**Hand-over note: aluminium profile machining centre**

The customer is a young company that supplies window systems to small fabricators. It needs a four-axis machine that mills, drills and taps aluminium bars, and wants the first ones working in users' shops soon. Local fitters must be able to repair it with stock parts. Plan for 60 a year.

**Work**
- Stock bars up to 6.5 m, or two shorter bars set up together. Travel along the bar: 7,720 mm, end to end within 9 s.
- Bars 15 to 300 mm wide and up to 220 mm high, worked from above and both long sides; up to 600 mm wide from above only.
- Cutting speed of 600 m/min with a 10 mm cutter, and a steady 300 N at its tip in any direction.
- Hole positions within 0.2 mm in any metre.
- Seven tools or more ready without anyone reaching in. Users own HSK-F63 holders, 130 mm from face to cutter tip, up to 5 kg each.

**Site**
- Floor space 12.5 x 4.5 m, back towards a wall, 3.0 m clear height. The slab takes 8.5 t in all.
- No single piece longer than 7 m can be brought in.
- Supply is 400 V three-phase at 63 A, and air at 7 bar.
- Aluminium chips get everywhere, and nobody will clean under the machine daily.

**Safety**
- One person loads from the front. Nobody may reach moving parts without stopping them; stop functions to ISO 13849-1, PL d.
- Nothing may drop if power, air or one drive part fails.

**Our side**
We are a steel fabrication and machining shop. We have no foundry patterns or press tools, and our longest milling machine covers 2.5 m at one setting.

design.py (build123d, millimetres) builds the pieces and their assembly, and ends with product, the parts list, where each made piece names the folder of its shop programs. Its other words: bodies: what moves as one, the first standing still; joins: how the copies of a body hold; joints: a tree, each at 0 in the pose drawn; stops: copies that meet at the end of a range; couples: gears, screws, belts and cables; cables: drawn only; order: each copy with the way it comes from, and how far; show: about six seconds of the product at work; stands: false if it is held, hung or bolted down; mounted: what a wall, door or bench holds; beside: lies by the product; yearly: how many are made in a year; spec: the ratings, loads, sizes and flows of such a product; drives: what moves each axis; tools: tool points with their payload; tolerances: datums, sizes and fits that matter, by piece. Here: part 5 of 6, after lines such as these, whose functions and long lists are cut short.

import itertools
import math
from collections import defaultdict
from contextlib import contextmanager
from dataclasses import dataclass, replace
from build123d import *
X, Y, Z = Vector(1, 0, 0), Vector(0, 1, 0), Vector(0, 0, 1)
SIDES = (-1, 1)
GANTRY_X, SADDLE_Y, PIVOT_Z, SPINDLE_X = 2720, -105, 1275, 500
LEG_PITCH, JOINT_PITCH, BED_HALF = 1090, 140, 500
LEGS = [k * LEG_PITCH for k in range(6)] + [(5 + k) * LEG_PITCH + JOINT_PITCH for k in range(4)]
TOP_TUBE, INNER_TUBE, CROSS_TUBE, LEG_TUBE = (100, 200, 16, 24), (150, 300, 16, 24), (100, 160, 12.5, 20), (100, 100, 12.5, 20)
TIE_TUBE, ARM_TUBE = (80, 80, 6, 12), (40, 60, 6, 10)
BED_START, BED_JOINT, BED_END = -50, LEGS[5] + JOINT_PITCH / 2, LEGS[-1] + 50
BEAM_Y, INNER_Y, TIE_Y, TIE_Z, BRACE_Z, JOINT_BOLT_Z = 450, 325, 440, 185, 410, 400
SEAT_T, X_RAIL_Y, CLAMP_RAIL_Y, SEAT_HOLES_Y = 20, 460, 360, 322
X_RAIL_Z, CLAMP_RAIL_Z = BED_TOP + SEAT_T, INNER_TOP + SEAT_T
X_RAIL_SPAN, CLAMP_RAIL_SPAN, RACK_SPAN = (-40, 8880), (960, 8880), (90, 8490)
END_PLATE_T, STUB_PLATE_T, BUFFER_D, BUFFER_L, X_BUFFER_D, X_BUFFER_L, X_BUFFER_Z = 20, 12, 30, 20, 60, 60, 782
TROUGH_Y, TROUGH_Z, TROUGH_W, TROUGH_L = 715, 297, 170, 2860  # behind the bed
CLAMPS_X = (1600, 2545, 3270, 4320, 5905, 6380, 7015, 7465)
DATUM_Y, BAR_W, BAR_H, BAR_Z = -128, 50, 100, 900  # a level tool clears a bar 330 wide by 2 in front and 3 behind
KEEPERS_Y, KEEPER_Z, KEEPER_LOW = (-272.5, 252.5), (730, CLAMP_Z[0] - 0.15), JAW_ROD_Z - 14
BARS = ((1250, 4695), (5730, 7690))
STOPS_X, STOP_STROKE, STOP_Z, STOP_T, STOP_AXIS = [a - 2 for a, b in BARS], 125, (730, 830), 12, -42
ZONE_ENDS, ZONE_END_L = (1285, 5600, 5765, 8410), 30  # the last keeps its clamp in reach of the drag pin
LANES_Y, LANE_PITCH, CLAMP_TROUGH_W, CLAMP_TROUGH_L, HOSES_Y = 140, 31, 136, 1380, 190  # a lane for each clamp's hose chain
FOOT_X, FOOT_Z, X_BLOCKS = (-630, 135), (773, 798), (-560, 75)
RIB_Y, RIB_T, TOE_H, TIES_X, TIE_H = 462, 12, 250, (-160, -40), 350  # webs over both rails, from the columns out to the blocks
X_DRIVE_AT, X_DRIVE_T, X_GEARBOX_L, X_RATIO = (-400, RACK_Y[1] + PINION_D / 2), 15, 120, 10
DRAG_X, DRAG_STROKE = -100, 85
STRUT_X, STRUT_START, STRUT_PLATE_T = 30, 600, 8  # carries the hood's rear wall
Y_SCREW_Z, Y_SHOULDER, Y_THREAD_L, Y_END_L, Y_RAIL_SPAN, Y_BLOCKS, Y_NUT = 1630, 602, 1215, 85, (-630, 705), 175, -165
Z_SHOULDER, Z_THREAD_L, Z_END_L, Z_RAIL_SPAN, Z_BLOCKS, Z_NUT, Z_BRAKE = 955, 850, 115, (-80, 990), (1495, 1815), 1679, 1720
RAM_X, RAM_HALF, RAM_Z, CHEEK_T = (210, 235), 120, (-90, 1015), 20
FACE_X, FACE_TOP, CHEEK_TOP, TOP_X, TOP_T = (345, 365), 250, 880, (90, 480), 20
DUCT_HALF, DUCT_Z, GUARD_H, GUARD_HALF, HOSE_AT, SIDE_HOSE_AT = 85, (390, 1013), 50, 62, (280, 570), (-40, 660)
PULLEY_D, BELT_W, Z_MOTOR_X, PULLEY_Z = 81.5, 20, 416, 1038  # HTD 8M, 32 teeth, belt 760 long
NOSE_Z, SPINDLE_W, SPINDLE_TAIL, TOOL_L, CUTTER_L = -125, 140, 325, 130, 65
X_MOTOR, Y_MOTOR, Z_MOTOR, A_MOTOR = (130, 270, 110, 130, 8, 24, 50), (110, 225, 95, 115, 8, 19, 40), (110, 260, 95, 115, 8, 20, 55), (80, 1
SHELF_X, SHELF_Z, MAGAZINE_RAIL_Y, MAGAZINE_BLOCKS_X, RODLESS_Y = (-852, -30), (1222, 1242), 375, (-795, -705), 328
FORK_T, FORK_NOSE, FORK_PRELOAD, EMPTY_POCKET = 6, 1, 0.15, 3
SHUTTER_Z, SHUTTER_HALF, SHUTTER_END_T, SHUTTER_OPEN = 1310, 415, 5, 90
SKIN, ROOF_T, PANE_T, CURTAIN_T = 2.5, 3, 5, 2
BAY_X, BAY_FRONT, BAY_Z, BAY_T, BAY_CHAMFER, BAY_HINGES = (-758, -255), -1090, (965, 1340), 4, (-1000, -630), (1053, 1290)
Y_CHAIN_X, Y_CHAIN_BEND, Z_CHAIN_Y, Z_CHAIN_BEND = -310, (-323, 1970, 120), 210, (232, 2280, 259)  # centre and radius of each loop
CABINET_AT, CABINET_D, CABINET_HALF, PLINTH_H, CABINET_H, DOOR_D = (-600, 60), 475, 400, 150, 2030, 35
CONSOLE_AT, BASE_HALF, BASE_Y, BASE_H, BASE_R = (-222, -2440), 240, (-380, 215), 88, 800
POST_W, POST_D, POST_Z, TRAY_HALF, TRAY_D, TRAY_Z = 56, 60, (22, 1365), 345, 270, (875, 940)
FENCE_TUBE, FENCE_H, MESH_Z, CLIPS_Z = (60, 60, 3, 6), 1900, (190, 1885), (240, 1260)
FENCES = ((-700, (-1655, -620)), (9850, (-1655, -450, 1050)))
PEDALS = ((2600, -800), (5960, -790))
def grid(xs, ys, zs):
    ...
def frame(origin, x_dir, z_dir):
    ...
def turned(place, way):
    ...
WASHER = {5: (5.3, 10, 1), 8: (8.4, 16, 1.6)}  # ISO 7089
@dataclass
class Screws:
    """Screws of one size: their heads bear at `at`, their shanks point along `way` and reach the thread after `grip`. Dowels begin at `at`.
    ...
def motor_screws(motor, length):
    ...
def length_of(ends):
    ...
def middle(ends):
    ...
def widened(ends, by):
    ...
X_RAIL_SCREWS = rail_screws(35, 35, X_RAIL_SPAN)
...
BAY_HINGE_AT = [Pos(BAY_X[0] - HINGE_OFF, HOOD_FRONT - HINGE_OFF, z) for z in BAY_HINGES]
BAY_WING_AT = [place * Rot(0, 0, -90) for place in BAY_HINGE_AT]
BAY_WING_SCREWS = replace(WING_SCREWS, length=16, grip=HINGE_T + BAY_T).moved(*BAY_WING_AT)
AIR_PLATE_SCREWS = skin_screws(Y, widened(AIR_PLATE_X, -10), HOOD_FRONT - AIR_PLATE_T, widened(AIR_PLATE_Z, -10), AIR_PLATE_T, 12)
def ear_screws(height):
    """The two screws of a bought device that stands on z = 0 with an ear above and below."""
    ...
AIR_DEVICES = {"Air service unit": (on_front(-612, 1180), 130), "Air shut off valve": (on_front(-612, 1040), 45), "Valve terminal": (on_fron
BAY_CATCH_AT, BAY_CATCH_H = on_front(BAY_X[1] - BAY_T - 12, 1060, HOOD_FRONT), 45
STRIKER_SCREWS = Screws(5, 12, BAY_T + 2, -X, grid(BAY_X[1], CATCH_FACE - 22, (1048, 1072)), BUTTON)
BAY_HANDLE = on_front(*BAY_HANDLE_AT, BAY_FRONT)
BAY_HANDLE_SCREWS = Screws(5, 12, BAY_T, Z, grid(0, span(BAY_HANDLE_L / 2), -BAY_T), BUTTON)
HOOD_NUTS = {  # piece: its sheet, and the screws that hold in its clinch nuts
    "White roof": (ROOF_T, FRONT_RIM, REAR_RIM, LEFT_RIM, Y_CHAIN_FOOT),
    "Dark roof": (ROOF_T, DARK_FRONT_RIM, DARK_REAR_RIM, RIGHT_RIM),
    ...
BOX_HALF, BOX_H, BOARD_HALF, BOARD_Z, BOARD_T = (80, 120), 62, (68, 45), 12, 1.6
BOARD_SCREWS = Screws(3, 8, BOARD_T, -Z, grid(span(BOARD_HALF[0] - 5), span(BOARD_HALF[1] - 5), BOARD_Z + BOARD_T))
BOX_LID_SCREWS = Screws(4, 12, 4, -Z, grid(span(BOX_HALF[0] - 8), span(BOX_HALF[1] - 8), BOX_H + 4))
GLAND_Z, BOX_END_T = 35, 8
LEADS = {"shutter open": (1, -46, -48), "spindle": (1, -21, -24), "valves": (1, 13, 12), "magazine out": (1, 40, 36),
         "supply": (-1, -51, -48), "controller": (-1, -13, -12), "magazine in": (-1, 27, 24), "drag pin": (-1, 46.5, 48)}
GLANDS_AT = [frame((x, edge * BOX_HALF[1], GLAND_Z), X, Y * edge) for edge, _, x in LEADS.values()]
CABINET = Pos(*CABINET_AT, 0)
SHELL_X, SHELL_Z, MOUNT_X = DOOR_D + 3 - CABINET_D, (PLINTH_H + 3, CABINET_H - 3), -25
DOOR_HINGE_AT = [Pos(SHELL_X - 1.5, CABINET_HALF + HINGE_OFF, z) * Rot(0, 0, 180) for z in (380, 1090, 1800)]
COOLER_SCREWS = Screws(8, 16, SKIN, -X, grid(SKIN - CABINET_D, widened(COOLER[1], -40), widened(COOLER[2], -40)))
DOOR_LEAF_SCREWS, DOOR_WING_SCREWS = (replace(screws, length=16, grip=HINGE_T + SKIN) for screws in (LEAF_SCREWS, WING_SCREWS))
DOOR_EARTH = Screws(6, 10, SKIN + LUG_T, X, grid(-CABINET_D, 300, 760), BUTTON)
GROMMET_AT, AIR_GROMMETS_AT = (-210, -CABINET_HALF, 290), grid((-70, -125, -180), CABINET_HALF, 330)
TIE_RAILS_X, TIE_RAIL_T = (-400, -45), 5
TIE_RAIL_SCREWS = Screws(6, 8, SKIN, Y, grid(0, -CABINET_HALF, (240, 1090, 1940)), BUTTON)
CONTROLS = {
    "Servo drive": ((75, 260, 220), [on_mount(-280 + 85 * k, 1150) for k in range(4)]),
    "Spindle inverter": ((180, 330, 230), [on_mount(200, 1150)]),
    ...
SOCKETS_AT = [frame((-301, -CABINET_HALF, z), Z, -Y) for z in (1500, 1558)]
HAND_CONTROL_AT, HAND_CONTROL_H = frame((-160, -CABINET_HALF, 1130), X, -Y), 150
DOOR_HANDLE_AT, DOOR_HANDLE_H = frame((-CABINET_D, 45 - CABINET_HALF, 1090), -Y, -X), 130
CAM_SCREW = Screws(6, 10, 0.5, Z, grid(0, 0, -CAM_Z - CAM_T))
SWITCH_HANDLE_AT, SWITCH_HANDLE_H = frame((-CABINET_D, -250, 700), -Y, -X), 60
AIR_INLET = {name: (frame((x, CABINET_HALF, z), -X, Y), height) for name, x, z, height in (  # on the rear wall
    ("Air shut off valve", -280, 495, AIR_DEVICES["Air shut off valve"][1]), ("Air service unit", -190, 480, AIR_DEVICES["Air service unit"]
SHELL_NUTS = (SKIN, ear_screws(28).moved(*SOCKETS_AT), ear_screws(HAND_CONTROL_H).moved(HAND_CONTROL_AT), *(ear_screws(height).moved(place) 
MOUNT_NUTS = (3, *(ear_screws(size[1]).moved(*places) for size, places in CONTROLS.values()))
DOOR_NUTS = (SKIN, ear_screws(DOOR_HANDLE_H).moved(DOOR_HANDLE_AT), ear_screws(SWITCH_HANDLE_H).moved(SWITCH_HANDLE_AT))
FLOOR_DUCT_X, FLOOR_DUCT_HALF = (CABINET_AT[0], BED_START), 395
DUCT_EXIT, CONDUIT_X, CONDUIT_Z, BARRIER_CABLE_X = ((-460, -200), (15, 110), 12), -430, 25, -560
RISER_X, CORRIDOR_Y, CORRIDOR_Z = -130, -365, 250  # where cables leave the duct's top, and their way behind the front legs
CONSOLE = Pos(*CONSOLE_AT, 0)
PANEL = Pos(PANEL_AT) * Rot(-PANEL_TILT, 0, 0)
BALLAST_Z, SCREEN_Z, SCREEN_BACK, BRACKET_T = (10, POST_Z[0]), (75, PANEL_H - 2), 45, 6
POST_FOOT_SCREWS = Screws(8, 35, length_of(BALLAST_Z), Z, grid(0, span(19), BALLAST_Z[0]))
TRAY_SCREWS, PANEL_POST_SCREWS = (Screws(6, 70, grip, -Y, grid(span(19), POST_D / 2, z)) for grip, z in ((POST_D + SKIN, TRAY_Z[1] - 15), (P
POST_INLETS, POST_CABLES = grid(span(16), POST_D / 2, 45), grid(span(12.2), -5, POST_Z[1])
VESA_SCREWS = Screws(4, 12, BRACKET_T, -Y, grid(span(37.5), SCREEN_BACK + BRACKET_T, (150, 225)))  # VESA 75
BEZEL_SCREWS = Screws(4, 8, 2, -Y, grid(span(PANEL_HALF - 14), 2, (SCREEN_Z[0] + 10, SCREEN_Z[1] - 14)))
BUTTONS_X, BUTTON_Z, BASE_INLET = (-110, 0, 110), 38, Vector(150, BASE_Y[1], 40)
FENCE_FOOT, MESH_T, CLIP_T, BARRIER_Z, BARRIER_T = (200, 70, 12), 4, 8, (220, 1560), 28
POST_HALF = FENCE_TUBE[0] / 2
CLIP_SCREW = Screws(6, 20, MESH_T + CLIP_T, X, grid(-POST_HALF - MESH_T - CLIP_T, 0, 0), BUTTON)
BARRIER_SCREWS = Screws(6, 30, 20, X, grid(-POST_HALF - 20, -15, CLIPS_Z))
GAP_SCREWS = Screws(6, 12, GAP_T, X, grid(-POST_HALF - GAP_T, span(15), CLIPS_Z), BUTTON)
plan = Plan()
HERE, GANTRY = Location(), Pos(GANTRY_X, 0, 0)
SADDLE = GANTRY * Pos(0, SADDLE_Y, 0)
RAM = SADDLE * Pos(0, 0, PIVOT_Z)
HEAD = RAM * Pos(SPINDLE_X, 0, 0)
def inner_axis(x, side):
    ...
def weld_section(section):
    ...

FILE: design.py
def fit_bed():
    weld_section("long")
    with plan.aside("short section", X, 500):
        weld_section("short")
    for side in SIDES:
        plan.put("Joint spacer", frame((LEGS[5] + LEG_TUBE[0] / 2, side * BEAM_Y, JOINT_BOLT_Z), Y, X), {"path": [(0, side * 120, 0), (0, 0, 400)]})
        bolt = Screws(16, 260, JOINT_PITCH + LEG_TUBE[0], X, grid(LEGS[5] - LEG_TUBE[0] / 2, side * BEAM_Y, JOINT_BOLT_Z))
        plan.screw(bolt, way={"path": [(-270, 0, 0), (0, side * 400, 0)]})
        plan.nuts(bolt, way={"path": [(40, 0, 0), (0, side * 400, 0)]})
        at = inner_axis(BED_JOINT, side)
        splice, from_inside = plan.put("Splice plate", at, travel=300), {"path": [(0, -side * 215, 0), (0, 0, 400)]}
        plan.dowel(SPLICE_PINS, at, splice, way=from_inside)
        plan.screw(SPLICE_SCREWS, at, way=from_inside)
    for side in SIDES:
        at = Pos(0, side * X_RAIL_Y, X_RAIL_Z)
        plan.put("X rail strip", at, travel=100, glue=plan.rail("X rail", at, X_RAIL_SCREWS, 35, [(GANTRY_X + x, "gantry") for x in X_BLOCKS], Z, 100))
        at = Pos(0, side * CLAMP_RAIL_Y, CLAMP_RAIL_Z)
        rail = plan.rail("Clamp rail", at, CLAMP_RAIL_SCREWS, 25, [(x, f"clamp {k}") for k, x in enumerate(CLAMPS_X, 1)], Z, 200)
        plan.put("Clamp rail strip", at, X, length_of(CLAMP_RAIL_SPAN) + 100, glue=rail)
        ends = [Pos(x, side * SEAT_HOLES_Y, CLAMP_RAIL_Z) for x in ZONE_ENDS]
        plan.put("Zone end", ends)
        plan.screw(ZONE_END_SCREWS, *ends)
        at = Plane((BED_START, side * X_RAIL_Y, X_BUFFER_Z), z_dir=X).location
        plan.put("X absorber", at, X)
        plan.put("Absorber nut", at, -X, 120)
        plan.stud_in("X buffer", x_stud((BED_END, side * X_RAIL_Y, X_BUFFER_Z), X))
    at = Pos(0, 0, X_RAIL_Z)
    rack = plan.put("Rack", at)
    plan.screw(RACK_SCREWS, at)
    plan.dowel(RACK_PINS, at, rack)
    plan.put("Clamp chain", CLAMP_CHAINS_AT, travel=350)
    plan.screw(CLAMP_CHAIN_FOOT, *CLAMP_CHAINS_AT)
    plan.nuts(CLAMP_CHAIN_FOOT.moved(*CLAMP_CHAINS_AT))
    for k, at in enumerate(CLAMP_CHAINS_AT, 1):
        plan.put("Clamp chain loop", at, travel=350, body=f"clamp {k}")
    plan.put("X chain run", HERE)
    plan.screw(X_CHAIN_FOOT)
    for k, x in enumerate(STOPS_X, 1):
        at, plan.body = Pos(x, 0, 0), "bed"
        plan.put("Stop base", at)
        plan.screw(STOP_BASE_SCREWS, at)
        plan.unit(Z, 350, ("Stop cylinder", at), ("Stop yoke", at, f"stop {k}"))
        plan.screw(STOP_CYLINDER_SCREWS, at)
        plan.body = f"stop {k}"
        plan.put("Stop plate", at)
        plan.screw(STOP_PLATE_SCREWS, at)


def fit_jaw(name, at, screws, pins=None):
    if pins:
        with plan.aside(f"fixed jaw {len(plan.places[name]) + 1} with its dowels", Z, 200):
            plan.dowel(pins, at, plan.put(name, at), way=-Z)
    else:
        plan.put(name, at)
    plan.screw(screws, at)
    plan.put("Jaw liner", at)
    plan.put("Bar support", at)
    plan.screw(SUPPORT_SCREWS, at)


def fit_clamp(k, x):
    at, clamp, jaw = Pos(x, 0, 0), f"clamp {k}", f"jaw {k}"
    feet, keepers = [at * Pos(0, side * CLAMP_RAIL_Y, CLAMP_RAIL_Z) for side in SIDES], [at * Pos(0, y, 0) for y in KEEPERS_Y]
    plan.body = clamp
    plan.put("Rail lock", feet[0])
    plan.put("Clamp foot", feet)
    plan.screw(FOOT_BLOCK_SCREWS, *feet)
    plan.screw(LOCK_SCREWS, feet[0])
    with plan.aside(f"clamp beam {k}", Z, 200):
        plan.put("Clamp beam", at)
        plan.unit(-Z, 100, ("Jaw cylinder", at), ("Jaw piston", at, jaw))
        plan.screw(JAW_CYLINDER_SCREWS, at)
        plan.body = jaw
        plan.put("Slide bar", at)
        plan.put("Slide keeper", keepers, -Z, 120)
        plan.screw(KEEPER_SCREWS, *keepers)
        plan.screw(ROD_SCREW, keepers[0])
        fit_jaw("Moving jaw", at * MOVING_JAW, MOVING_JAW_SCREWS)
        plan.body = clamp
        fit_jaw("Fixed jaw", at * FIXED_JAW, FIXED_JAW_SCREWS, FIXED_JAW_PINS)
    plan.screw(BEAM_SCREWS, at)
    chain = CLAMP_CHAINS_AT[k - 1]
    lanes_at = Pos(x, math.copysign(LANES_Y, chain.position.Y), 0)
    plan.put("Chain driver", lanes_at, -X, 30)
    plan.screw(DRIVER_SCREWS, lanes_at)
    plan.screw(CLAMP_CHAIN_HEAD, chain)


def fit_gantry():
    plan.body = "gantry"
    with plan.aside("gantry frame", Z, 400):
        feet = [plan.put("Front foot", GANTRY), plan.put("Rear foot", GANTRY)]
        columns = [plan.put(name, GANTRY * place, weld=foot) for name, place, foot in zip(("Front column", "Rear column"), COLUMN_AT, feet)]
        gusset = plan.put("Gusset", GANTRY * Pos(0, -RIB_Y, 0), -X, weld=[feet[0], columns[0]])
        plan.put("Toe gusset", GANTRY * Pos(0, -RIB_Y, 0), X, weld=[feet[0], columns[0]])
        ties = plan.put("Rib tie", [GANTRY * Pos(x, 0, 0) for x in TIES_X], -Y, weld=columns[1])
        rib = plan.put("Rear rib", GANTRY * Pos(0, RIB_Y, 0), -Y, weld=[feet[1], *ties])
        plan.put("Pinion skirt", GANTRY, -Z, 60, weld=feet[1])
        strut = plan.put("Hood strut", GANTRY * Pos(STRUT_X, STRUT_START, STRUT_Z), weld=feet[1])
        plan.put("Strut plate", GANTRY, Y, weld=strut)
        plan.put("Shelf", GANTRY, travel=300, weld=[*columns, gusset, rib])
        beam = plan.put("Crossbeam", GANTRY * CROSSBEAM_AT, weld=columns)
        plan.put("Rail pad", [GANTRY * place for place in Y_RAILS_AT], X, weld=beam)
        plan.put("Front beam end", GANTRY, -Y, weld=beam)
        plan.put("Rear beam end", GANTRY, Y, weld=beam)
        plan.put("Roof arm", [GANTRY * place for place in ROOF_ARM_AT], weld=beam)
    for end, *blocks in zip(SIDES, *map(x_blocks, SIDES)):
        screws, from_end = FOOT_SCREWS.moved(*(GANTRY * place for place in blocks)), {"path": [(0, 0, 45), (end * 350, 0, 0)]}
        plan.fastener("Washer M8", "ISO7089 M8", [Pos(p) for p in screws.down(WASHER[8][2])], from_end, 0)
        plan.screw(screws, way=from_end)
    at = GANTRY * X_DRIVE
    with plan.aside("X drive", Z, 120):
        plan.put("Drive plate", at)
        plan.unit(Z, 120, ("Gearbox", at), ("Gearbox output", at, "pinion"), ("Gearbox input", at, "X rotor"))
        plan.screw(GEARBOX_SCREWS, at)
        with plan.aside("pinion with its dowel", -Z, 80):  # its screws draw it onto the flange, so the gearbox's bearings take no press force
            plan.dowel(PINION_PIN, at, plan.put("Pinion", at, body="pinion"), "pinion", way=Z)
        plan.screw(PINION_SCREWS, at, body="pinion")
        plan.unit(Z, 80, ("X motor", at * X_MOTOR_AT), ("X rotor", at * X_MOTOR_AT, "X rotor"))
        plan.screw(X_MOTOR_SCREWS, at)
        plan.screw(X_HUB_SCREW, at, body="X rotor", travel=60)
    plan.screw(DRIVE_PLATE_SCREWS, at)
    with plan.aside("pinion guard with its cheeks", Y, 200):
        guard = plan.put("Pinion guard", GANTRY)
        plan.put("Pinion cheek", [GANTRY * Pos(x, 0, 0) for x in widened(PINION_BOX[0], -SKIN / 2)], -Y, 100, weld=guard)
    plan.screw(PINION_GUARD_SCREWS, GANTRY)
    plan.put("Earth lug", GANTRY * Pos(GANTRY_EARTH.down(LUG_T)[0]), travel=30)
    plan.screw(GANTRY_EARTH, GANTRY)
    plan.stud_in("Rack oiler", OILER_STUD, GANTRY, 90)
    plan.put("Chain hanger", GANTRY, -Z, 100)
    plan.screw(HANGER_SCREWS, GANTRY)
    plan.put("X chain loop", GANTRY, {"path": [(-200, 0, 0), (0, 0, 600)]})
    plan.screw(X_CHAIN_HEAD, GANTRY)
    plan.unit(Y, 100, ("Drag cylinder", GANTRY), ("Drag pin", GANTRY * Pos(DRAG_X, DRAG_Y, 0), "drag pin"))
    plan.screw(DRAG_SCREWS, GANTRY)
    at = GANTRY * BOX_AT
    plan.put("Junction box", at, Y)
    plan.screw(BOX_SCREWS, at)
    for place in GLANDS_AT:
        plan.put("Cable gland", at * place, turned(at * place, Z), 30)
    plan.put("Interface board", at * Pos(0, 0, BOARD_Z), Y, 80)
    plan.screw(BOARD_SCREWS, at)
    plan.put("Box lid", at, Y)
    plan.screw(BOX_LID_SCREWS, at)


def fit_magazine():
    at, plan.body = GANTRY * SHUTTER_AT, "gantry"
    plan.unit(-Y, 100, ("Shutter actuator", at), ("Actuator flange", at, "shutter"))
    plan.screw(ACTUATOR_SCREWS, GANTRY)
    for rail in MAGAZINE_RAILS_AT:
        plan.rail("Magazine rail", GANTRY * rail, MAGAZINE_RAIL_SCREWS, 25, [(x, "magazine") for x in MAGAZINE_BLOCKS_X], -X, 850)
    plan.unit(-X, 850, ("Rodless cylinder", GANTRY), ("Rodless slider", GANTRY, "magazine"))
    for side, p in zip(SIDES, RODLESS_SCREWS.at):
        plan.screw(replace(RODLESS_SCREWS, at=[p]), GANTRY, way={"path": [(0, 0, 70), (side * 250, 0, 0)]})
    plan.body = "shutter"
    with plan.aside("slatted shutter", {"path": [(0, -5, 0), (350, 0, 0)]}):
        plan.put("Slat", [at * Pos(x, 0, z) * Rot(0, -lean, 0) for x, z, lean in slat_places()])
        for side, screws in zip(SIDES, SLAT_SCREWS):
            plan.put("Shutter end", at * Pos(0, (side - 1) * (SHUTTER_HALF + SHUTTER_END_T / 2), 0), Y * side)
            plan.screw(screws, at)
    plan.screw(FLANGE_SCREWS, at)
    plan.put("Shutter pivot", at, Y, 50, body="gantry")
    plan.body = "magazine"
    with plan.aside("tool carriage", {"path": [(0, 0, 85), (-850, 0, 0)]}):
        plan.put("Magazine carriage", GANTRY)
        forks = plan.put("Tool fork", [GANTRY * place for place in FORKS_AT])
        plan.screw(FORK_SCREWS, *(GANTRY * place for place in FORKS_AT))
        for k, (fork, place) in enumerate(zip(forks, FORKS_AT)):
            if k != EMPTY_POCKET:
                plan.put("Tool", GANTRY * place * Pos(0, 0, TOOL_Z), X, 80, snap=fork)
    plan.screw(CARRIAGE_SCREWS, *(GANTRY * place for place in MAGAZINE_BLOCKS_AT))
    plan.screw(SLIDER_SCREWS, GANTRY)


def fit_ball_screw(axis, at, length, nut_at, base, table):
    """A screw with its nut, bearings and housings, on the body `base`; the nut goes with `table`."""
    along, turning, far = turned(at, Y), f"{axis} screw", at * Pos(0, -length, 0)
    with plan.aside(f"{axis} screw unit", turned(at, X), 200):
        shaft = plan.unit(turned(at, X), 100, (f"{axis} screw", at, turning), (f"{axis} nut", nut_at, table))[0]
        plan.body = table
        plan.put("Nut bracket", nut_at, -along, length)
        plan.screw(NUT_SCREWS, nut_at)
        plan.body = base
        plan.put("Fixed housing", at, along, 150)
        plan.join(plan.unit(along, 150, ("Pair inner ring", at, turning), ("Pair outer ring", at))[0], press=shaft)
        plan.put("Lock nut", at, along, 120, body=turning)
        plan.put("Bearing cap", at * Pos(0, PAIR_L, 0) * Rot(-90, 0, 0), along, 120)
        plan.screw(CAP_SCREWS, at)
        bearing = far * Rot(90, 0, 0)
        plan.join(plan.unit(-along, 40, ("Bearing inner ring", bearing, turning), ("Bearing outer ring", bearing))[0], press=shaft)
        plan.put("Floating housing", far, -along, 50)
        plan.put("Shaft key", at * Pos(0, Y_END_L if axis == "Y" else Z_END_L, 0), turned(at, X), 30, body=turning, press=shaft)
        if axis == "Y":
            plan.put("Coupling", at, along, 60, body=turning)
        else:
            plan.stud_in("Buffer", FLOAT_STUD, far)
    plan.screw(FIXED_SCREWS, at)
    plan.screw(FLOAT_SCREWS, far)


def fit_y_axis():
    plan.body = "gantry"
    for rail in Y_RAILS_AT:
        plan.rail("Y rail", GANTRY * rail, Y_RAIL_SCREWS, 25, [(SADDLE_Y + side * Y_BLOCKS, "saddle") for side in SIDES], X, 150, caps=True)
    fit_ball_screw("Y", GANTRY * Y_AXIS, Y_THREAD_L, SADDLE * Y_NUT_AT, "gantry", "saddle")
    plan.unit(Y, 80, ("Y motor", GANTRY * Y_MOTOR_AT), ("Y rotor", GANTRY * Y_MOTOR_AT * Rot(0, 0, 180), "Y screw"))
    plan.screw(motor_screws(Y_MOTOR, 25), GANTRY * Y_MOTOR_AT)
    for screws in Y_BUFFERS:
        plan.stud_in("Buffer", screws, GANTRY)
    plan.screw(COUPLING_SCREWS, GANTRY * Y_AXIS, body="Y screw")
    plan.put("Coupling cover", GANTRY * Y_AXIS, X, 100)
    plan.screw(COVER_SCREWS, GANTRY * Y_AXIS)

def fit_ram():
    plan.body = "ram"
    with plan.aside("Z unit", X, 400):
        ram = plan.put("Ram plate", RAM)
        for rail, brake in zip(Z_RAILS_AT, Z_BRAKES_AT):
            plan.put("Ram rib", RAM * rail, -X)
            plan.rail("Z rail", RAM * rail, Z_RAIL_SCREWS, 25, [(z - PIVOT_Z, "saddle") for z in Z_BLOCKS], -X, 100, caps=True)
            plan.put("Rail lock", SADDLE * brake, -X, body="saddle")
        fit_ball_screw("Z", RAM * Z_AXIS, Z_THREAD_L, SADDLE * Z_NUT_AT, "ram", "saddle")
        with plan.aside("Z motor plate", Z, 320):
            plan.put("Top plate", RAM)
            plan.put("Motor slide", RAM, -Z, 50)
            plan.screw(MOTOR_SLIDE_SCREWS, RAM)
            plan.unit(-Z, 80, ("Z motor", RAM * Z_MOTOR_AT), ("Z rotor", RAM * Z_MOTOR_AT, "Z rotor"))
            plan.screw(motor_screws(Z_MOTOR, 20), RAM * Z_MOTOR_AT)
            plan.put("Jack block", RAM, -Z, 50)
            plan.screw(JACK_BLOCK_SCREWS, RAM)
            plan.screw(JACK_SCREW, RAM)
            plan.stud_in("Buffer", TOP_STUD, RAM)
        plan.screw(TOP_SCREWS, RAM)
        for body, x in (("Z screw", Z_SCREW_X), ("Z rotor", Z_MOTOR_X)):
            plan.body, at = body, RAM * Pos(x, 0, PULLEY_Z) * Rot(0, 0, 180)
            plan.put("Pulley", at, travel=50)
            plan.screw(PULLEY_SCREW, at)
        plan.body = "ram"
        plan.put("Belt", RAM * Pos(Z_SCREW_X, 0, PULLEY_Z), {"in_place": "wound"})  # it is slipped over the pulleys with the motor slid in
        with plan.aside("belt guard with its ends", Z, 100):
            guard = plan.put("Belt guard", RAM)
            plan.put("Guard end", [RAM * Pos(x, 0, 0) for x in widened(GUARD_X, -SKIN / 2)], -Z, 60, weld=guard)
        plan.screw(GUARD_SCREWS, RAM)
        plan.stud_in("Lifting eye", EYE_STUD, RAM)
        for side, place in zip((1, -1), DUCT_AT):
            plan.put("Duct half", RAM * place, Y * side)
            plan.screw(DUCT_SCREWS, RAM * place)
        plan.put("Conduit bush", RAM * Pos(HOSE_AT[0], -DUCT_HALF, HOSE_AT[1]), -Y, 30, snap="Duct half-2")
        plan.put("Cable bush", RAM * Pos(TOP_X[1], *SIDE_HOSE_AT) * Rot(0, 0, 90), X, 30, press="Duct half-2")
        for side, pins in zip(SIDES, CHEEK_PINS):
            plan.put("Ram cheek", RAM * Pos(0, (side - 1) * (RAM_HALF + CHEEK_T / 2), 0), Y * side)
            plan.dowel(pins, RAM, ram)
        plan.put("Ram bracket", RAM, Y)
        for screws in (CHEEK_SCREWS[0], replace(CHEEK_SCREWS[1], at=CHEEK_SCREWS[1].at[:-len(CHAIN_HEAD_SCREWS.at)]), CHAIN_HEAD_SCREWS):
            plan.screw(screws, RAM)
        with plan.aside("A drive", X, 250):
            face = plan.put("Face plate", RAM)
            plan.unit(X, 60, ("Reducer", RAM), ("Reducer flange", RAM, "head"), ("Wave generator", RAM, "A rotor"))
            plan.screw(REDUCER_SCREWS, RAM)
            plan.unit(-X, 60, ("A motor", RAM * A_MOTOR_AT), ("A rotor", RAM * A_MOTOR_AT, "A rotor"))
            plan.screw(motor_screws(A_MOTOR, 25), RAM * A_MOTOR_AT)
            plan.screw(A_HUB_SCREW, RAM, body="A rotor", travel=80)
        plan.dowel(FACE_PINS, RAM, face)
        plan.screw(FACE_SCREWS, RAM)
        plan.body = "saddle"
        plan.put("Saddle plate", SADDLE, -X)
        plan.screw(SADDLE_SCREWS, *(SADDLE * place for place in Z_BLOCKS_AT))
        plan.screw(Z_BRAKE_SCREWS, *(SADDLE * place for place in Z_BRAKES_AT))
        plan.screw(BRACKET_SCREWS, SADDLE * Z_NUT_AT)
    plan.screw(SADDLE_SCREWS, *(SADDLE * place for place in Y_BLOCKS_AT))
    plan.screw(BRACKET_SCREWS, SADDLE * Y_NUT_AT)


def fit_head():
    plan.body = "head"
    swivel = plan.put("Swivel plate", HEAD, X)
    plan.screw(SWIVEL_SCREWS, HEAD)
    plan.dowel(CARRIER_PINS, HEAD, swivel, way=X)
    with plan.aside("spindle in its carrier", X, 200):
        plan.put("Spindle carrier", HEAD)
        shaft = plan.unit(Z, 170, ("Spindle", HEAD), ("Spindle shaft", HEAD, "spindle"))[1]
        plan.screw(SPINDLE_SCREWS, HEAD)
        plan.put("Spray head", HEAD, -Y)
        plan.screw(SPRAY_SCREWS, HEAD)
        plan.put("Tool", HEAD * Pos(0, 0, NOSE_Z), -Z, 50, body="spindle", press=shaft)  # no press fit: the sprung drawbar pulls its hollow taper tight, and air frees it
    plan.screw(CARRIER_SCREWS, HEAD)


def fit_hood():
    plan.body = "gantry"
    plan.clinched("Dark roof", GANTRY, HOOD_NUTS["Dark roof"], travel=650)
    plan.screw(DARK_ROOF_SCREWS, GANTRY)
    plan.clinched("White roof", GANTRY, HOOD_NUTS["White roof"])
    plan.screw(ARM_SCREWS, GANTRY * ROOF_ARM_AT[0])
    plan.screw(ARM_SCREWS, GANTRY * ROOF_ARM_AT[1])
    plan.put("Y chain run", GANTRY)
    plan.screw(Y_CHAIN_FOOT, GANTRY)
    plan.body = "saddle"
    plan.put("Chain arm", SADDLE, travel=600)
    plan.screw(CHAIN_ARM_SCREWS, SADDLE)
    plan.put("Y chain loop", SADDLE, -X)
    plan.screw(Y_CHAIN_HEAD, SADDLE)
    plan.put("Saddle bracket", SADDLE, travel=600)
    plan.screw(CHAIN_FOOT_SCREWS, SADDLE)
    plan.put("Z chain", SADDLE, Y, 300)
    plan.screw(Z_CHAIN_FOOT, SADDLE)
    plan.body = "ram"
    plan.put("Z chain run", RAM, Y, 300)
    plan.screw(Z_CHAIN_HEAD, RAM)
    plan.body = "gantry"
    plan.put("Hood stay", [GANTRY * place for place in HOOD_STAYS], -Y)
    plan.screw(STAY_FOOT_SCREWS, *(GANTRY * place for place in HOOD_STAYS))

    def panel(name, way, fittings, *screws):
        with plan.aside(name.lower() + " complete", way, 150):
            wall = plan.put(name, GANTRY)
            if name in HOOD_NUTS:
                plan.clinch(wall, GANTRY, *HOOD_NUTS[name])
            for pieces, theirs in fittings:
                seats = lambda depth: [Plane(p, z_dir=theirs.way).location for p in theirs.moved(GANTRY).down(depth)]
                plan.fastener(f"Stud M5x{theirs.length}", f"STUD M5x{theirs.length}", seats(0), way, 30, press=wall)
                for piece in pieces:
                    plan.put(piece, GANTRY, -way, 50)
                washer = 1 if theirs in (FRONT_PANE_STUDS, SIDE_PANE_STUDS) else 0
                if washer:
                    plan.fastener("Washer M5", "ISO7089 M5", seats(theirs.grip), -way, 20)
                plan.fastener("Nylon nut M5", "ISO7040 M5", seats(theirs.grip + washer), -way, 20)
        for pattern in screws:
            plan.screw(pattern, GANTRY)

    panel("Window frame", -Y, [(["Front pane"], FRONT_PANE_STUDS)], DARK_FRONT_RIM, STAY_WALL_SCREWS.moved(HOOD_STAYS[1]))
    plan.clinched("Rear wall", GANTRY, HOOD_NUTS["Rear wall"], Y)
    plan.screw(DARK_REAR_RIM, GANTRY)
    plan.screw(STRUT_SCREWS, GANTRY)
    plan.put("Service panel", GANTRY, Y)
    plan.screw(SERVICE_SCREWS, GANTRY)
    panel("Right wall", X, [(["Side pane"], SIDE_PANE_STUDS), (["Right curtain", "Right curtain bar"], RIGHT_CURTAIN_STUDS)], RIGHT_RIM, RIGHT_REAR)
    plan.put("Edge strip", GANTRY, X)
    plan.screw(RIGHT_FRONT, GANTRY)
    for name, way, screws in (("Front cover", -Y, (FRONT_RIM, FRONT_SEAM, STAY_WALL_SCREWS.moved(HOOD_STAYS[0]))), ("Rear cover", Y, (REAR_RIM, REAR_SEAM))):
        plan.clinched(name, GANTRY, HOOD_NUTS[name], way, 400)
        for pattern in screws:
            plan.screw(pattern, GANTRY)
    panel("Left panel", -X, [(["Left curtain", "Left curtain bar"], LEFT_CURTAIN_STUDS)], LEFT_RIM, *LEFT_SEAMS)
    plan.put("Air plate", GANTRY, -Y)
    plan.screw(AIR_PLATE_SCREWS, GANTRY)
    for name, (place, height) in AIR_DEVICES.items():
        plan.device(name, GANTRY * place, height)
    plan.device("Bay catch", GANTRY * BAY_CATCH_AT, BAY_CATCH_H)
    with plan.aside("bay", -Y, 200):
        plan.body = "bay"
        wall = plan.put("Bay wall", GANTRY)
        for leaf, wing in zip(BAY_HINGE_AT, BAY_WING_AT):
            plan.unit(-X, 50, ("Hinge leaf", GANTRY * leaf, "gantry"), ("Hinge wing", GANTRY * wing))
        plan.screw(BAY_WING_SCREWS, GANTRY)
        plan.nuts(BAY_WING_SCREWS.moved(GANTRY))
        plan.put("Catch striker", GANTRY, -X, 50)
        plan.screw(STRIKER_SCREWS, GANTRY)
        plan.nuts(STRIKER_SCREWS.moved(GANTRY))
        plan.put("Bay handle", GANTRY * BAY_HANDLE, -Y, 50)
        plan.screw(BAY_HANDLE_SCREWS, GANTRY * BAY_HANDLE)
        plan.put("Bay lid", GANTRY * Pos(0, 0, BAY_Z[0] - BAY_T), -Z, glue=wall)
        plan.put("Bay lid", GANTRY * Pos(0, 0, BAY_Z[1]), glue=wall)
    plan.body = "gantry"
    plan.screw(LEAF_SCREWS, *(GANTRY * place for place in BAY_HINGE_AT))


def fit_cabinet():
    plan.body = "bed"
    plan.put("Conduit bush", Pos(CONDUIT_X, -FLOOR_DUCT_HALF, CONDUIT_Z), -Y, 30, snap="Floor duct-1")
    plan.put("Cable bush", Pos(BARRIER_CABLE_X, -FLOOR_DUCT_HALF, CONDUIT_Z), -Y, 30, press="Floor duct-1")
    with plan.aside("cabinet", -X, 200):
        floor = plan.put("Cabinet floor", CABINET * Pos(0, 0, PLINTH_H))
        for turn in (0, 180):
            plan.put("Plinth half", CABINET * Pos(0, 0, PLINTH_H / 2) * Rot(turn, 0, 0), -Z, weld=floor)
        shell = plan.clinched("Cabinet shell", CABINET, SHELL_NUTS, weld=floor)
        plan.clinched("Mounting plate", CABINET, MOUNT_NUTS, -X, 500, weld=shell)
        rails = [CABINET * Pos(x, 0, 0) for x in TIE_RAILS_X]
        plan.put("Tie rail", rails, Y, 30)
        plan.screw(TIE_RAIL_SCREWS, *rails)
        plan.put("Lock keeper", CABINET, -X, weld=shell)
        plan.put("Hinge block", [CABINET * place for place in DOOR_HINGE_AT], -Y, 50, weld=shell)
        roof = plan.put("Cabinet roof", CABINET * Pos(0, 0, SHELL_Z[1]), weld=shell)
        plan.put("Shell frame", CABINET, -X, weld=[shell, floor, roof])
        plan.put("Cable entry", CABINET, travel=100, glue=floor)
        for name, (size, places) in CONTROLS.items():
            for place in places:
                plan.device(name, CABINET * place, size[1])
        for place in SOCKETS_AT:
            plan.device("Panel socket", CABINET * place, 28)
        plan.device("Hand control", CABINET * HAND_CONTROL_AT, HAND_CONTROL_H)
        for name, (place, height) in AIR_INLET.items():
            plan.device(name, CABINET * place, height)
        plan.put("Grommet", CABINET * Pos(GROMMET_AT), -Y, 30, snap=shell)
        plan.put("Grommet", [CABINET * Pos(p) * Rot(0, 0, 180) for p in AIR_GROMMETS_AT], Y, 30, snap=shell)
    past_frame = {"path": [(-70, 0, 0), (0, -20, 0), (-500, 0, 0)]}
    plan.screw(CABINET_SCREWS, way=past_frame)
    plan.put("Earth lug", frame(BED_EARTH.down(LUG_T)[0], -Y, -X), past_frame)
    plan.screw(BED_EARTH, way=past_frame)
    plan.body, lock = "door", CABINET * DOOR_HANDLE_AT
    with plan.aside("door with cooler", {"path": [(0, 25, 0), (-100, 0, 0)]}):
        door = plan.put("Cabinet door", CABINET)
        plan.clinch(door, CABINET, *DOOR_NUTS)
        plan.put("Hinge block", [CABINET * place * Rot(0, 180, 0) for place in DOOR_HINGE_AT], -Y, 50, weld=door)
        plan.put("Door gasket", CABINET, X, 50, glue=plan.put("Door frame", CABINET, X, 50, weld=door))
        plan.put("Cooler", CABINET, -X)
        plan.screw(COOLER_SCREWS, CABINET)
        plan.unit(-X, 80, ("Door lock", lock), ("Lock spindle", lock, "latch"))
        plan.screw(ear_screws(DOOR_HANDLE_H), lock)
        plan.put("Lock cam", lock, X, 20, body="latch")
        plan.screw(CAM_SCREW, lock, body="latch")
        plan.screw(DOOR_EARTH, CABINET)
        plan.put("Earth lug", CABINET * frame(DOOR_EARTH.down(SKIN)[0], Y, X), X, 30)
        plan.nuts(DOOR_EARTH.moved(CABINET))
        for place in DOOR_HINGE_AT:
            plan.unit(Y, 50, ("Hinge leaf", CABINET * place, "bed"), ("Hinge wing", CABINET * place))
        plan.screw(DOOR_WING_SCREWS, *(CABINET * place for place in DOOR_HINGE_AT))
    plan.screw(DOOR_LEAF_SCREWS, *(CABINET * place for place in DOOR_HINGE_AT), body="bed")
    plan.device("Switch handle", CABINET * SWITCH_HANDLE_AT, SWITCH_HANDLE_H)
    plan.body = "bed"


def fit_console():
    at, panel, desk, first = CONSOLE, CONSOLE * PANEL, TRAY_Z[1] + 3, len(plan.bodies["bed"])
    with plan.aside("console", Z, 100):
        base = plan.put("Base plate", at)
        sides = [plan.put("Base side", at * Pos(side * (BASE_HALF - 1.5), 0, 0), X * side, weld=base) for side in SIDES]
        shell = plan.put("Base shell", at, weld=sides)
        plan.put("Conduit bush", at * Pos(BASE_INLET) * Rot(0, 0, 180), Y, 30, snap=shell)
        with plan.aside("post with its bushes", Z, 200):
            post = plan.put("Console post", at)
            plan.put("Cable bush", [at * Pos(p) * Rot(0, 0, 180) for p in POST_INLETS], Y, 20, press=post)
            plan.put("Post cap", at, travel=30, press=post)
        plan.screw(POST_FOOT_SCREWS, at)
        plan.put("Post strip", at, -Y, glue=post)
        with plan.aside("keyboard tray", -Y, 100):
            tray = plan.put("Tray", at)
            plan.put("Tray block", at, weld=tray)
            top = plan.put("Tray top", at, weld=tray)
        plan.screw(TRAY_SCREWS, at)
        with plan.aside("operator panel", -Y, 200):
            back = turned(panel, Y)
            plan.put("Panel housing", panel)
            computer, glass = plan.unit(-back, 80, ("Panel computer", panel), ("Touch screen", panel))
            plan.join(glass, glue=computer)
            plan.screw(BEZEL_SCREWS, panel)
            for x in BUTTONS_X:
                plan.put("Push button" if x else "Stop button", panel * Pos(x, 0, BUTTON_Z), -back, 50)
                plan.put("Button nut", panel * Pos(x, 0, BUTTON_Z), back, 50)
            plan.put("Panel bracket", at, back)
            plan.screw(VESA_SCREWS, panel)
        plan.screw(PANEL_POST_SCREWS, at)
    for name, x, y in (("Keyboard", -20, -165), ("Mouse", 280, -165), ("Barcode reader", -320, -110)):
        plan.put(name, at * Pos(x, y, desk), travel=50, rests=top)
    return plan.bodies["bed"][first:]


def fit_fences():
    panels = iter(("Narrow mesh", "Middle mesh", "Wide mesh"))
    for x, ys in FENCES:
        posts = {y: plan.put("Fence post", Pos(x, y, FENCE_FOOT[2]), weld=plan.put("Fence foot", Pos(x, y, 0))) for y in ys}
        for a, b in zip(ys, ys[1:]):
            clips = [Pos(x, y, z) for y in (a + 15, b - 15) for z in CLIPS_Z]
            for y, pair in ((a, clips[:2]), (b, clips[2:])):
                plan.put("Rivet nut", [clip * Pos(-POST_HALF, 0, 0) for clip in pair], -X, 20, press=posts[y])
            plan.put(next(panels), Pos(x, a, 0), -X)
            plan.put("Fence clip", clips, -X, 30)
            plan.screw(CLIP_SCREW, *clips)
        at = Pos(x, ys[0], 0) * Rot(0, 0, 180 * (x < 0))
        plan.put("Rivet nut", [at * Pos(p) for p in BARRIER_SCREWS.down(BARRIER_SCREWS.grip)], turned(at, -X), 20, press=posts[ys[0]])
        plan.put("Light barrier", at, turned(at, -X))
        plan.screw(BARRIER_SCREWS, at)
    at = Pos(FENCES[0][0], FENCES[0][1][-1], 0) * Rot(0, 0, 180)
    plan.put("Rivet nut", [at * Pos(p) for p in GAP_SCREWS.down(GAP_SCREWS.grip)], turned(at, -X), 20, press="Fence post-2")
    plan.put("Gap panel", at, turned(at, -X))
    plan.screw(GAP_SCREWS, at)
    plan.put("Pedal", [Pos(x, y, 0) for x, y in PEDALS])


fit_bed()
for number, clamp_x in enumerate(CLAMPS_X, 1):
    fit_clamp(number, clamp_x)
for name, ends in zip(("Long bar", "Short bar"), BARS):
    plan.put(name, Pos(ends[0], DATUM_Y, BAR_Z), body="bed")
for fit in (fit_gantry, fit_magazine, fit_y_axis, fit_ram, fit_head, fit_hood, fit_cabinet, fit_fences):
    fit()
CONSOLE_COPIES = fit_console()


# ================================================================ cables and hoses
#
# Supply: 400 V 3~ 63 A > main switch and fuses > mains filter, in 4G10 > drive breaker C40 > two contactors in series > spindle inverter,
#   all in 4G6; its link cables (560 V, 24 V, safe stop) feed the four servo drives (9 A, 27 A peak); the braking resistor hangs on that link.
#   Main switch > circuit breaker C10 > cooler and power supply.
# Earth: mains cable > terminal on the main switch > earth bar > studs on cabinet and bed, on the door and on the gantry; motors and cooler through their cables.
# 24 V 20 A: power supply > branch fuses, a channel each for: controller 2 A, console 4 A, pedals 1 A, the gantry's interface board 2 A,
#   safety relay 2 A, light barrier and stop buttons 1 A, valves 4 A, drives and brakes 6 A. Two multicores take them to controller and safety relay.
# X motor (6.5 A), Y motor (3.4 A), Z motor (4.5 A), A motor (1.8 A), each with a brake: servo drives 1 to 4, each by an
#   orange cable 4G1.5 with a brake pair, and a green one from its absolute encoder; all pass the X chain, Z and A also the Y and Z chains.
# Spindle (25 A): inverter, orange cable 4G4; speed sensor and thermistor: inverter, green cable; its 24 V fan, two valves and three
#   drawbar sensors: interface board, grey cable. Gantry valves and pressure switch, and the switches for shutter open, magazine out,
#   magazine in, drag pin up and drag pin down: interface board, grey cables. All that passes the Z chain enters the duct from below.
# Interface board: a grey multicore to the controller's I/O, and a pair for its supply. Pedals, the cabinet's pressure switch and the clamp valves,
#   with each zone's pressure switch and stop-down switch: controller's I/O. The spindle starts only with air, full clamping pressure and the stop down.
# Stop buttons of console and hand control, and the light barrier: safety relay, in two channels. It stops in category 1: the drives brake under
#   power (axes up to 0.21 s, spindle 1.5 s, into the resistor). When it sees standstill, or after 2 s, it takes the torque off, drops both contactors,
#   lets the motors' brakes close and opens the dump valve; a stop button also takes the 24 V off all valves. It trips likewise when an axis
#   passes its working travel, so that the buffers meet a braked axis. Only the console's left button, outside the barrier, resets it.
# The two rail brakes on the saddle (2,400 N for the ram's 1,350) close whenever Z is not enabled, and when its drive loses the ram's weight (a broken belt).
# Air, 7 bar, set to 6: shut-off valve, service unit and dump valve on the cabinet > clamp valves > two hoses to each jaw and stop, one to each rail lock;
#   and > X chain > the gantry's own shut-off valve and service unit > valve terminal > two hoses each to drag pin, magazine and shutter,
#   one to the Z brakes, a steady feed to the spindle's release and purge valves, and a switched one to the oil tank > spray head.
# The closing regulator is fed ahead of the dump valve. While anyone is inside the barrier the jaws have only its 0.7 bar (137 N);
#   they get 6 bar after the reset. The dump valve's check valve keeps them tight through a stop if the shop's air fails.

POWER, FEEDBACK, SIGNAL, HOSE, EARTH = "#f0762c rubber", "#4c9a48 rubber", "#a4a6ac rubber", "black rubber", "#9cc03a rubber"


def on(body, place, *corners):
    """Corners of a cable's way, (x, y, z) or (x, y, z, bend radius), that move with a body."""
    return [(body, Plane(place).from_local_coords(c[:3]), c[3] if len(c) > 3 else 0) for c in corners]


def cable(d, finish, *legs):
    corners = [corner for leg in legs for corner in leg]
    ways = [(b[1] - a[1]).normalized() for a, b in zip(corners, corners[1:])]
    spots = [(corners[0][0], corners[0][1], ways[0])]
    for (body, p, radius), before, after in zip(corners[1:], ways, ways[1:]):
        radius, half = radius or 3.5 * d, math.radians(before.get_angle(after)) / 2
        tangent = max(radius * math.tan(half), 2)
        spots.append((body, p - before * tangent, before))
        if radius * half > 40:
            spots.append((body, p + (after - before).normalized() * radius * (1 / math.cos(half) - 1), (before + after).normalized()))
        spots.append((body, p + after * tangent, after))
    spots.append((corners[-1][0], corners[-1][1], ways[-1]))
    spots = [spot for spot, following in zip(spots, spots[1:] + [None]) if not following or (following[1] - spot[1]).length > 3]
    return {"d": d, "finish": finish, "through": [[body, [round(v, 1) for v in p], [round(v, 3) for v in way]] for body, p, way in spots]}


def lanes(names, gap):
    """The middle of each cable where they lie side by side."""
    edges = list(itertools.accumulate((SIZES[name] + gap for name in names), initial=0))
    return {name: (a + b - edges[-1]) / 2 for name, a, b in zip(names, edges, edges[1:])}


SIZES = {"air": 10, "spindle": 13, "I/O": 9, "speed": 6, "Z": 9, "A": 8, "Z encoder": 6, "A encoder": 6, "Y": 9, "Y encoder": 6, "X": 11, "X encoder": 6,
         "earth": 6, "24 V": 6, "sensors": 7, "release": 8, "spray": 6, "brakes": 4}
X_LANES = lanes(list(SIZES)[:14], 1.5)
Z_LANES = lanes(["spray", "release", "spindle", "Z", "A", "Z encoder", "A encoder", "sensors", "speed", "brakes"], 0.7)
X_RISER, UNDER_ROOF, OVER_ROOF, UNDER_DUCT, PLINTH_RUN = -620, 1660, 1833, 365, 60


def terminal(name, end, out, aside=0, number=0):
    """A point on top (end 1) or underneath (end -1) of a device in the cabinet, so far out from the mounting plate."""
    (_, height, _), places = CONTROLS[name]
    return MOUNT_X - out, places[number].position.Y + aside, places[number].position.Z + end * height / 2


def jumper(d, start, z, end):
    return cable(d, HOSE, on("bed", CABINET, start, (*start[:2], z), (*end[:2], z), end))


def down_from(start, y, z=PLINTH_RUN):
    """From a terminal, in front of the devices below it, through the cabinet's floor."""
    forward = [(*start[:2], start[2] - 70), (-290, start[1], start[2] - 70), (-290, start[1], 560)] if start[0] > -100 else [(*start[:2], 560)]
    return on("bed", CABINET, start, *forward, (forward[-1][0], y, 300), (forward[-1][0], y, z))


def x_chain(name, start=None):
    """From the cabinet, under the trough and through the X chain, to the foot of the gantry."""
    s, (x, z, radius) = X_LANES[name], X_CHAIN_BEND
    y, turn, rise, low, floor = TROUGH_Y + s, middle(DUCT_EXIT[0]) - s, TROUGH_HOLE_X[1] - 40, TROUGH_Z - ARM_TUBE[1] - 10, X_CHAIN_FLOOR + 25
    duct = down_from(start, s) + on("bed", HERE, (turn, CABINET_AT[1] + s, PLINTH_RUN), (turn, y, PLINTH_RUN)) if start else on("bed", HERE, (-630, y, PLINTH_RUN + 20), (-270, y, PLINTH_RUN + 20))
    return (duct + on("bed", HERE, (-170, y, PLINTH_RUN), (-70, y, low), (rise, y, low), (rise, y, floor), (X_CHAIN_FIXED - 90, y, floor))
            + on("gantry", GANTRY, (x + 100, y, z - radius), (x - radius, y, z - radius, radius), (x - radius, y, z + radius, radius), (X_RISER, y, z + radius)))


def up_to(name, z):
    return on("gantry", GANTRY, (X_RISER, TROUGH_Y + X_LANES[name], z))


def y_chain(name):
    """From under the roof through the Y chain to the saddle."""
    u, (y, z, radius) = Z_LANES[name], Y_CHAIN_BEND
    lane, hole, floor = middle(ROOF_CABLE_HOLE[0]) + u, middle(ROOF_CABLE_HOLE[1]), ROOF_Z + ROOF_T + 20
    return (on("gantry", GANTRY, (lane, hole, UNDER_ROOF), (lane, hole, floor), (lane, 60, floor))
            + on("saddle", SADDLE, (lane, y + 170, floor), (lane, y + 90, z - radius), (lane, y - radius, z - radius, radius), (lane, y - radius, z + radius, radius), (lane, u, z + radius), (lane, u, OVER_ROOF)))


def y_and_z_chains(name):
    """On through the Z chain, to below its end on the ram."""
    y, (x, z, radius), leg = Z_CHAIN_Y + Z_LANES[name], Z_CHAIN_BEND, Z_CHAIN_LEGS[1]
    return (y_chain(name) + on("saddle", SADDLE, (x - radius, y, OVER_ROOF), (x - radius, y, z + radius, radius), (x + radius, y, z + radius, radius), (x + radius, y, z - 50))
            + on("ram", RAM, (leg, y, Z_CHAIN_ENDS[1] + 40), (leg, y, 470)))


def under_duct(name, x, y):
    """From behind the ram to a place under the duct's open end."""
    return on("ram", RAM, (400 + Z_LANES[name], 130, UNDER_DUCT), (x, y, UNDER_DUCT))

def servo_cables(axis, number):
    """Power and feedback, from a servo drive to the two sockets of its motor."""
    body, place, motor = {"X": ("gantry", GANTRY * X_DRIVE * X_MOTOR_AT, X_MOTOR), "Y": ("gantry", GANTRY * Y_MOTOR_AT, Y_MOTOR),
                          "Z": ("ram", RAM * Z_MOTOR_AT, Z_MOTOR), "A": ("ram", RAM * A_MOTOR_AT, A_MOTOR)}[axis]
    for name, finish, side in ((axis, POWER, -1), (axis + " encoder", FEEDBACK, 1)):
        socket, depth = motor[0] / 2 + 22, 20 - motor[1]
        plug = on(body, place, (socket + {"X": TROUGH_Y + X_LANES[name] - X_DRIVE_AT[1] - socket, "Y": 300, "Z": 39, "A": 40}[axis], side * 14, depth), (socket, side * 14, depth))
        start = x_chain(name, terminal("Servo drive", -1, 180 + 10 * side, side * 15, number))
        if body == "gantry":
            yield cable(SIZES[name], finish, start, up_to(name, plug[0][1].Z), plug)
        else:
            inside = under_duct(name, 300, side * 14) if axis == "Z" else under_duct(name, 285, side * 32) + on("ram", RAM, (285, side * 14, 170))
            yield cable(SIZES[name], finish, start, up_to(name, UNDER_ROOF), y_and_z_chains(name), inside, plug)


def to_head(y, *end):
    """Over the spindle's tail, and down past its terminal box."""
    return on("ram", RAM, (SPINDLE_X + HANGING_X, y, UNDER_DUCT)) + on("head", HEAD, (HANGING_X, y, end[0][2]), *end)


def to_spindle(y, low, socket):
    """In a hanging loop up into its socket."""
    return to_head(y, (SOCKET_X, socket, low), (SOCKET_X, socket, SOCKET_Z))


def from_bay(x):
    """From the top of the valve terminal through the cover, to just inside it."""
    return on("gantry", GANTRY, (x, -775, 1215), (x, -775, 1270), (x, -660, 1270))


def box_lead(name, reach=150):
    """From a plug on the interface board out through its gland."""
    edge, plug, x = LEADS[name]
    return on("gantry", GANTRY * BOX_AT, (plug, edge * BOARD_HALF[1], BOARD_Z + 7), (plug, edge * 60, BOARD_Z + 7), (x, edge * 98, GLAND_Z), (x, edge * (BOX_HALF[1] + reach), GLAND_Z))


def along_bed(start, lane):
    """From the cabinet through the floor duct to the corridor behind the front legs."""
    y = CORRIDOR_Y + 10 * lane
    return down_from(start, -100 + 10 * lane, 110) + on("bed", HERE, (-300, 10 * lane - 40, 110), (-300, y, 110), (RISER_X, y, 110), (RISER_X, y, CORRIDOR_Z))


def bed_hose(number, layer, x, y):
    """From its valve along the bed under the braces, in one of three layers, to the place where it rises."""
    up, s = 6.5 * layer, 6.4 * (number - 4.5)
    start, lane, z = terminal("Clamp valves", -1, 55 - up, 12 * number - 54), HOSES_Y + s, BRACE_Z - 75 + up
    return (on("bed", CABINET, start, (*start[:2], 340), (up - 120, lane - CABINET_AT[1], 240), (up - 120, lane - CABINET_AT[1], 110 + up))
            + on("bed", HERE, (RISER_X - up, lane, 110 + up), (RISER_X - up, lane, z), (x - 150, lane, z), (x, y, z)))


def clamp_hose(number, layer, rise, *end):
    """Up through the trough, round its clamp's chain, and on to its port."""
    (x, y, _), (bend, z, radius), body = CLAMP_CHAINS_AT[number].position, CLAMP_CHAIN_BEND, f"clamp {number + 1}"
    y, slot = y + 6.3 * layer, x + middle(HOSE_SLOT) + 5
    return (bed_hose(number, layer, slot, y) + on("bed", HERE, (slot, y, CLAMP_CHAIN_LOW), (x + CLAMP_CHAIN_FIXED - 60, y, CLAMP_CHAIN_LOW))
            + on(body, Pos(x, 0, 0), (bend + 60, y, z - radius), (bend - radius, y, z - radius, radius), (bend - radius, y, z + radius, radius), (rise, y, z + radius), (rise, y, end[0][2]), *end))


def cabinet_wiring():
    yield cable(22, HOSE, on("bed", HERE, (-230, 620, 30), (-230, 205, 30), (-905, 205, 30), (-905, 205, 300), (-905, -210, 500), (-680, -210, 500)),
                on("bed", CABINET, terminal("Main switch", -1, 55)))
    yield jumper(20, terminal("Main switch", 1, 60), 920, terminal("Mains filter", 1, 60))
    yield jumper(20, terminal("Mains filter", -1, 50), 490, terminal("Drive breaker", -1, 50))
    yield jumper(16, terminal("Drive breaker", 1, 50), 830, terminal("Contactor", 1, 50))
    yield jumper(16, terminal("Contactor", -1, 60), 570, terminal("Contactor", -1, 60, number=1))
    yield cable(16, HOSE, on("bed", CABINET, terminal("Contactor", 1, 60, number=1), terminal("Spindle inverter", -1, 60, 40)))
    for k in range(4):
        yield jumper(9, terminal("Spindle inverter", 1, 110 + 20 * k), 1360, terminal("Servo drive", 1, 110 + 20 * k, number=k))
        yield jumper(5, terminal("Controller", -1, 50, 20 * k + 45), 1400 + 12 * k, terminal("Servo drive", 1, 50, -20, k))
    yield cable(8, HOSE, on("bed", CABINET, terminal("Spindle inverter", 1, 15, 60), terminal("Braking resistor", -1, 15)))
    yield jumper(7, terminal("Main switch", 1, 30, 20), 800, terminal("Circuit breaker", 1, 30))
    yield cable(7, HOSE, on("bed", CABINET, terminal("Circuit breaker", -1, 20), (-45, -198, 590), (-45, -345, 590), (-45, -345, 1360), (-45, -290, 1440), terminal("Power supply", -1, 20, -20)))
    yield cable(7, HOSE, on("bed", CABINET, terminal("Circuit breaker", -1, 42), (-67, -198, 610), (-390, -198, 610), (-390, -198, 930), (-390, 330, 930)), on("door", CABINET, (-440, 330, 1000), (-440, 100, 1100), (-440, 0, 1500), (-CABINET_D, 0, 1500)))
    yield cable(9, HOSE, on("bed", CABINET, terminal("Power supply", 1, 50), terminal("Branch fuses", -1, 50)))
    yield jumper(8, terminal("Branch fuses", 1, 50), 1885, terminal("Controller", 1, 50))
    yield jumper(8, terminal("Branch fuses", 1, 35), 1905, terminal("Safety relay", 1, 35, -20))
    yield jumper(6, terminal("Safety relay", 1, 80, -30), 1660, terminal("Controller", 1, 70, 90))
    yield cable(6, HOSE, on("bed", CABINET, terminal("Safety relay", -1, 30, -20), terminal("Safety relay", -3, 30, -20), terminal("Contactor", 3, 30, -35), terminal("Contactor", 2, 30, -15), terminal("Contactor", 1, 30, -15)))
    yield jumper(5, terminal("Contactor", 1, 25, 15), 810, terminal("Contactor", 1, 25, -15, 1))
    yield jumper(5, terminal("Safety relay", 1, 45, 35), 1920, terminal("Clamp valves", 1, 45, 80))
    yield jumper(6, terminal("Safety relay", 1, 30, 10), 1660, terminal("Spindle inverter", 1, 30, -20))
    yield jumper(5, terminal("Controller", 1, 15, 60), 1700, terminal("Spindle inverter", 1, 15, 0))
    yield jumper(7, terminal("Controller", 1, 58, 75), 1900, terminal("Clamp valves", 1, 58, 92))
    (unit, _), (dump, _) = AIR_INLET["Air service unit"], AIR_INLET["Dump valve"]
    x, y, z = AIR_GROMMETS_AT[2]
    for side, start, end in ((-1, (unit.position.X - 20, y + 12, unit.position.Z - 65), terminal("Controller", 1, 66, 60)), (1, (dump.position.X - 20, y + 20, dump.position.Z - 45), terminal("Safety relay", 1, 90, 20))):
        inside, top = (x + 2.7 * side, y - 30), 1940 + 8 * side
        yield cable(5, SIGNAL, on("bed", CABINET, start, (*start[:2], 385), (inside[0], y + 45, 375), (inside[0], y + 45, z), (*inside, z), (*inside, top), (*end[:2], top), end))


def operator_cables():
    start, hand = terminal("Controller", -1, 65, -90), HAND_CONTROL_AT.position
    yield cable(7, SIGNAL, down_from(start, -134, 220))
    yield cable(5, SIGNAL, down_from(terminal("Safety relay", -1, 72, 19), -124, 220))
    yield cable(30, "#b8b8c0 rubber", on("bed", CABINET, (-290, -130, 220), (-290, -130, CONDUIT_Z)),
                on("bed", HERE, (CONDUIT_X, CABINET_AT[1] - 130, CONDUIT_Z), (CONDUIT_X, -480, CONDUIT_Z), (CONDUIT_X + 33, -640, 15)),
                on("bed", CONSOLE, (BASE_INLET.X - 35, 450, 15), *(tuple(BASE_INLET + Y * off) for off in (85, -25))))
    ends = ([(-75, 100, 75), (-75, 22, 60), (-50, 22, BUTTON_Z), (-9.5, 22, BUTTON_Z)], [(70, 110, 150), (70, SCREEN_BACK, 150)])  # to the stop button, and to the screen
    for d, side, inlet, top, end in zip((5, 7), SIDES, POST_INLETS, POST_CABLES, ends):
        start = [tuple(BASE_INLET + Vector(5 * side, -off, 0)) for off in (25, 75)]
        yield cable(d, SIGNAL, on("bed", CONSOLE, *start, (inlet.X, 90, inlet.Z), (inlet.X, top.Y, inlet.Z), (top.X, top.Y, 200), (top.X, top.Y, 1400)), on("bed", CONSOLE * PANEL, *end))
    reset, _, go = BUTTONS_X  # the reset button's cores share the stop button's cable
    yield cable(4, HOSE, on("bed", CONSOLE * PANEL, (reset + 9.5, 22, BUTTON_Z), (-75, 22, BUTTON_Z), (-45, 22, BUTTON_Z - 8), (-8, 22, BUTTON_Z - 5)))
    yield cable(5, HOSE, on("bed", CONSOLE * PANEL, (go, 30, BUTTON_Z), (go, 50, BUTTON_Z), (go, 50, -45), (58, 50, -45), (58, 50, 55), (58, 25, 75), (58, 25, SCREEN_Z[0] + 21)))
    for k, (x, y, z) in enumerate(place.position for place in SOCKETS_AT):
        end = terminal("Controller", 1, 75, 12 * k - 95)
        yield cable(6, SIGNAL, on("bed", CABINET, (x, y, z), (x, y + 70 - 25 * k, z), (x, y + 70 - 25 * k, 1730 + 15 * k), (*end[:2], 1730 + 15 * k), end))
    x, y, z = GROMMET_AT
    yield cable(7, "#5a5c66 rubber", on("bed", CABINET, (hand.X, y - 22, hand.Z - HAND_CONTROL_H / 2), (hand.X + 25, y - 25, 700), (hand.X + 35, y - 40, 170), (x, y - 60, 170), (x, y - 60, z), (x, y + 40, z), (-320, y + 40, 500), (-320, y + 40, 800),
                                        (-320, 100, 1380), (-105, 100, 1440), terminal("Safety relay", -1, 80, -10)))
    for lane, (x, y) in enumerate(PEDALS):
        side = CORRIDOR_Y + 10 * lane
        yield cable(8, SIGNAL, along_bed(terminal("Controller", -1, 65, 15 * lane - 70), lane), on("bed", HERE, (x - 290, side, CORRIDOR_Z), (x - 290, side, 110, 60), (x - 250, -520, 110, 150), (x, y + 190, 30, 70), (x, y + 95, 30)))
    (left, (front, *_)), (right, _) = FENCES
    x, y = right - POST_HALF - BARRIER_T / 2, front - 15
    yield cable(5, SIGNAL, along_bed(terminal("Safety relay", -1, 60, 5), -1),
                on("bed", HERE, (BED_END + 60, CORRIDOR_Y - 10, CORRIDOR_Z), (BED_END + 60, CORRIDOR_Y - 10, 3), (x, CORRIDOR_Y - 10, 3), (x, -440, 60), (x, -440, 195), (x, y, 195), (x, y, BARRIER_Z[0])))
    x, y = left + POST_HALF + BARRIER_T / 2, front + 15
    yield cable(5, SIGNAL, down_from(terminal("Safety relay", -1, 45, 14), -160, CONDUIT_Z),
                on("bed", HERE, (BARRIER_CABLE_X, CABINET_AT[1] - 160, CONDUIT_Z), (BARRIER_CABLE_X, -470, CONDUIT_Z), (x, -560, 195), (x, y, 195), (x, y, BARRIER_Z[0])))


def gantry_cables():
    for number, axis in enumerate("XYZA"):
        yield from servo_cables(axis, number)
    for name, finish, aside, *loop_shape in (("spindle", POWER, -40, -62, 15, SOCKETS_Y[2]), ("speed", FEEDBACK, 0, -44, 68, SOCKETS_Y[1])):
        yield cable(SIZES[name], finish, x_chain(name, terminal("Spindle inverter", -1, 175, aside)), up_to(name, UNDER_ROOF), y_and_z_chains(name), to_spindle(*loop_shape))
    for name, lead, aside, reach in (("I/O", "controller", -20, 90), ("24 V", "supply", -35, 75)):
        yield cable(SIZES[name], SIGNAL, x_chain(name, terminal("Controller", -1, 65, aside)), up_to(name, BOX_AT.position.Z - BOX_HALF[1] - reach), box_lead(lead, reach)[::-1])
    yield cable(SIZES["sensors"], SIGNAL, box_lead("spindle"), on("gantry", GANTRY, (-330, 685, 1350), (-330, 685, UNDER_ROOF)), y_and_z_chains("sensors"), to_spindle(18, 50, SOCKETS_Y[0]))
    yield cable(4, SIGNAL, on("gantry", GANTRY, (-584, -756, 1225), (-570, -756, 1225), (-570, -756, 1160), (-555, -756, 1160)))
    yield cable(7, SIGNAL, box_lead("valves", 130), on("gantry", GANTRY, (-551, 685, 1330), (-551, 685, 1620), (-551, -660, 1620)), from_bay(-551)[::-1])
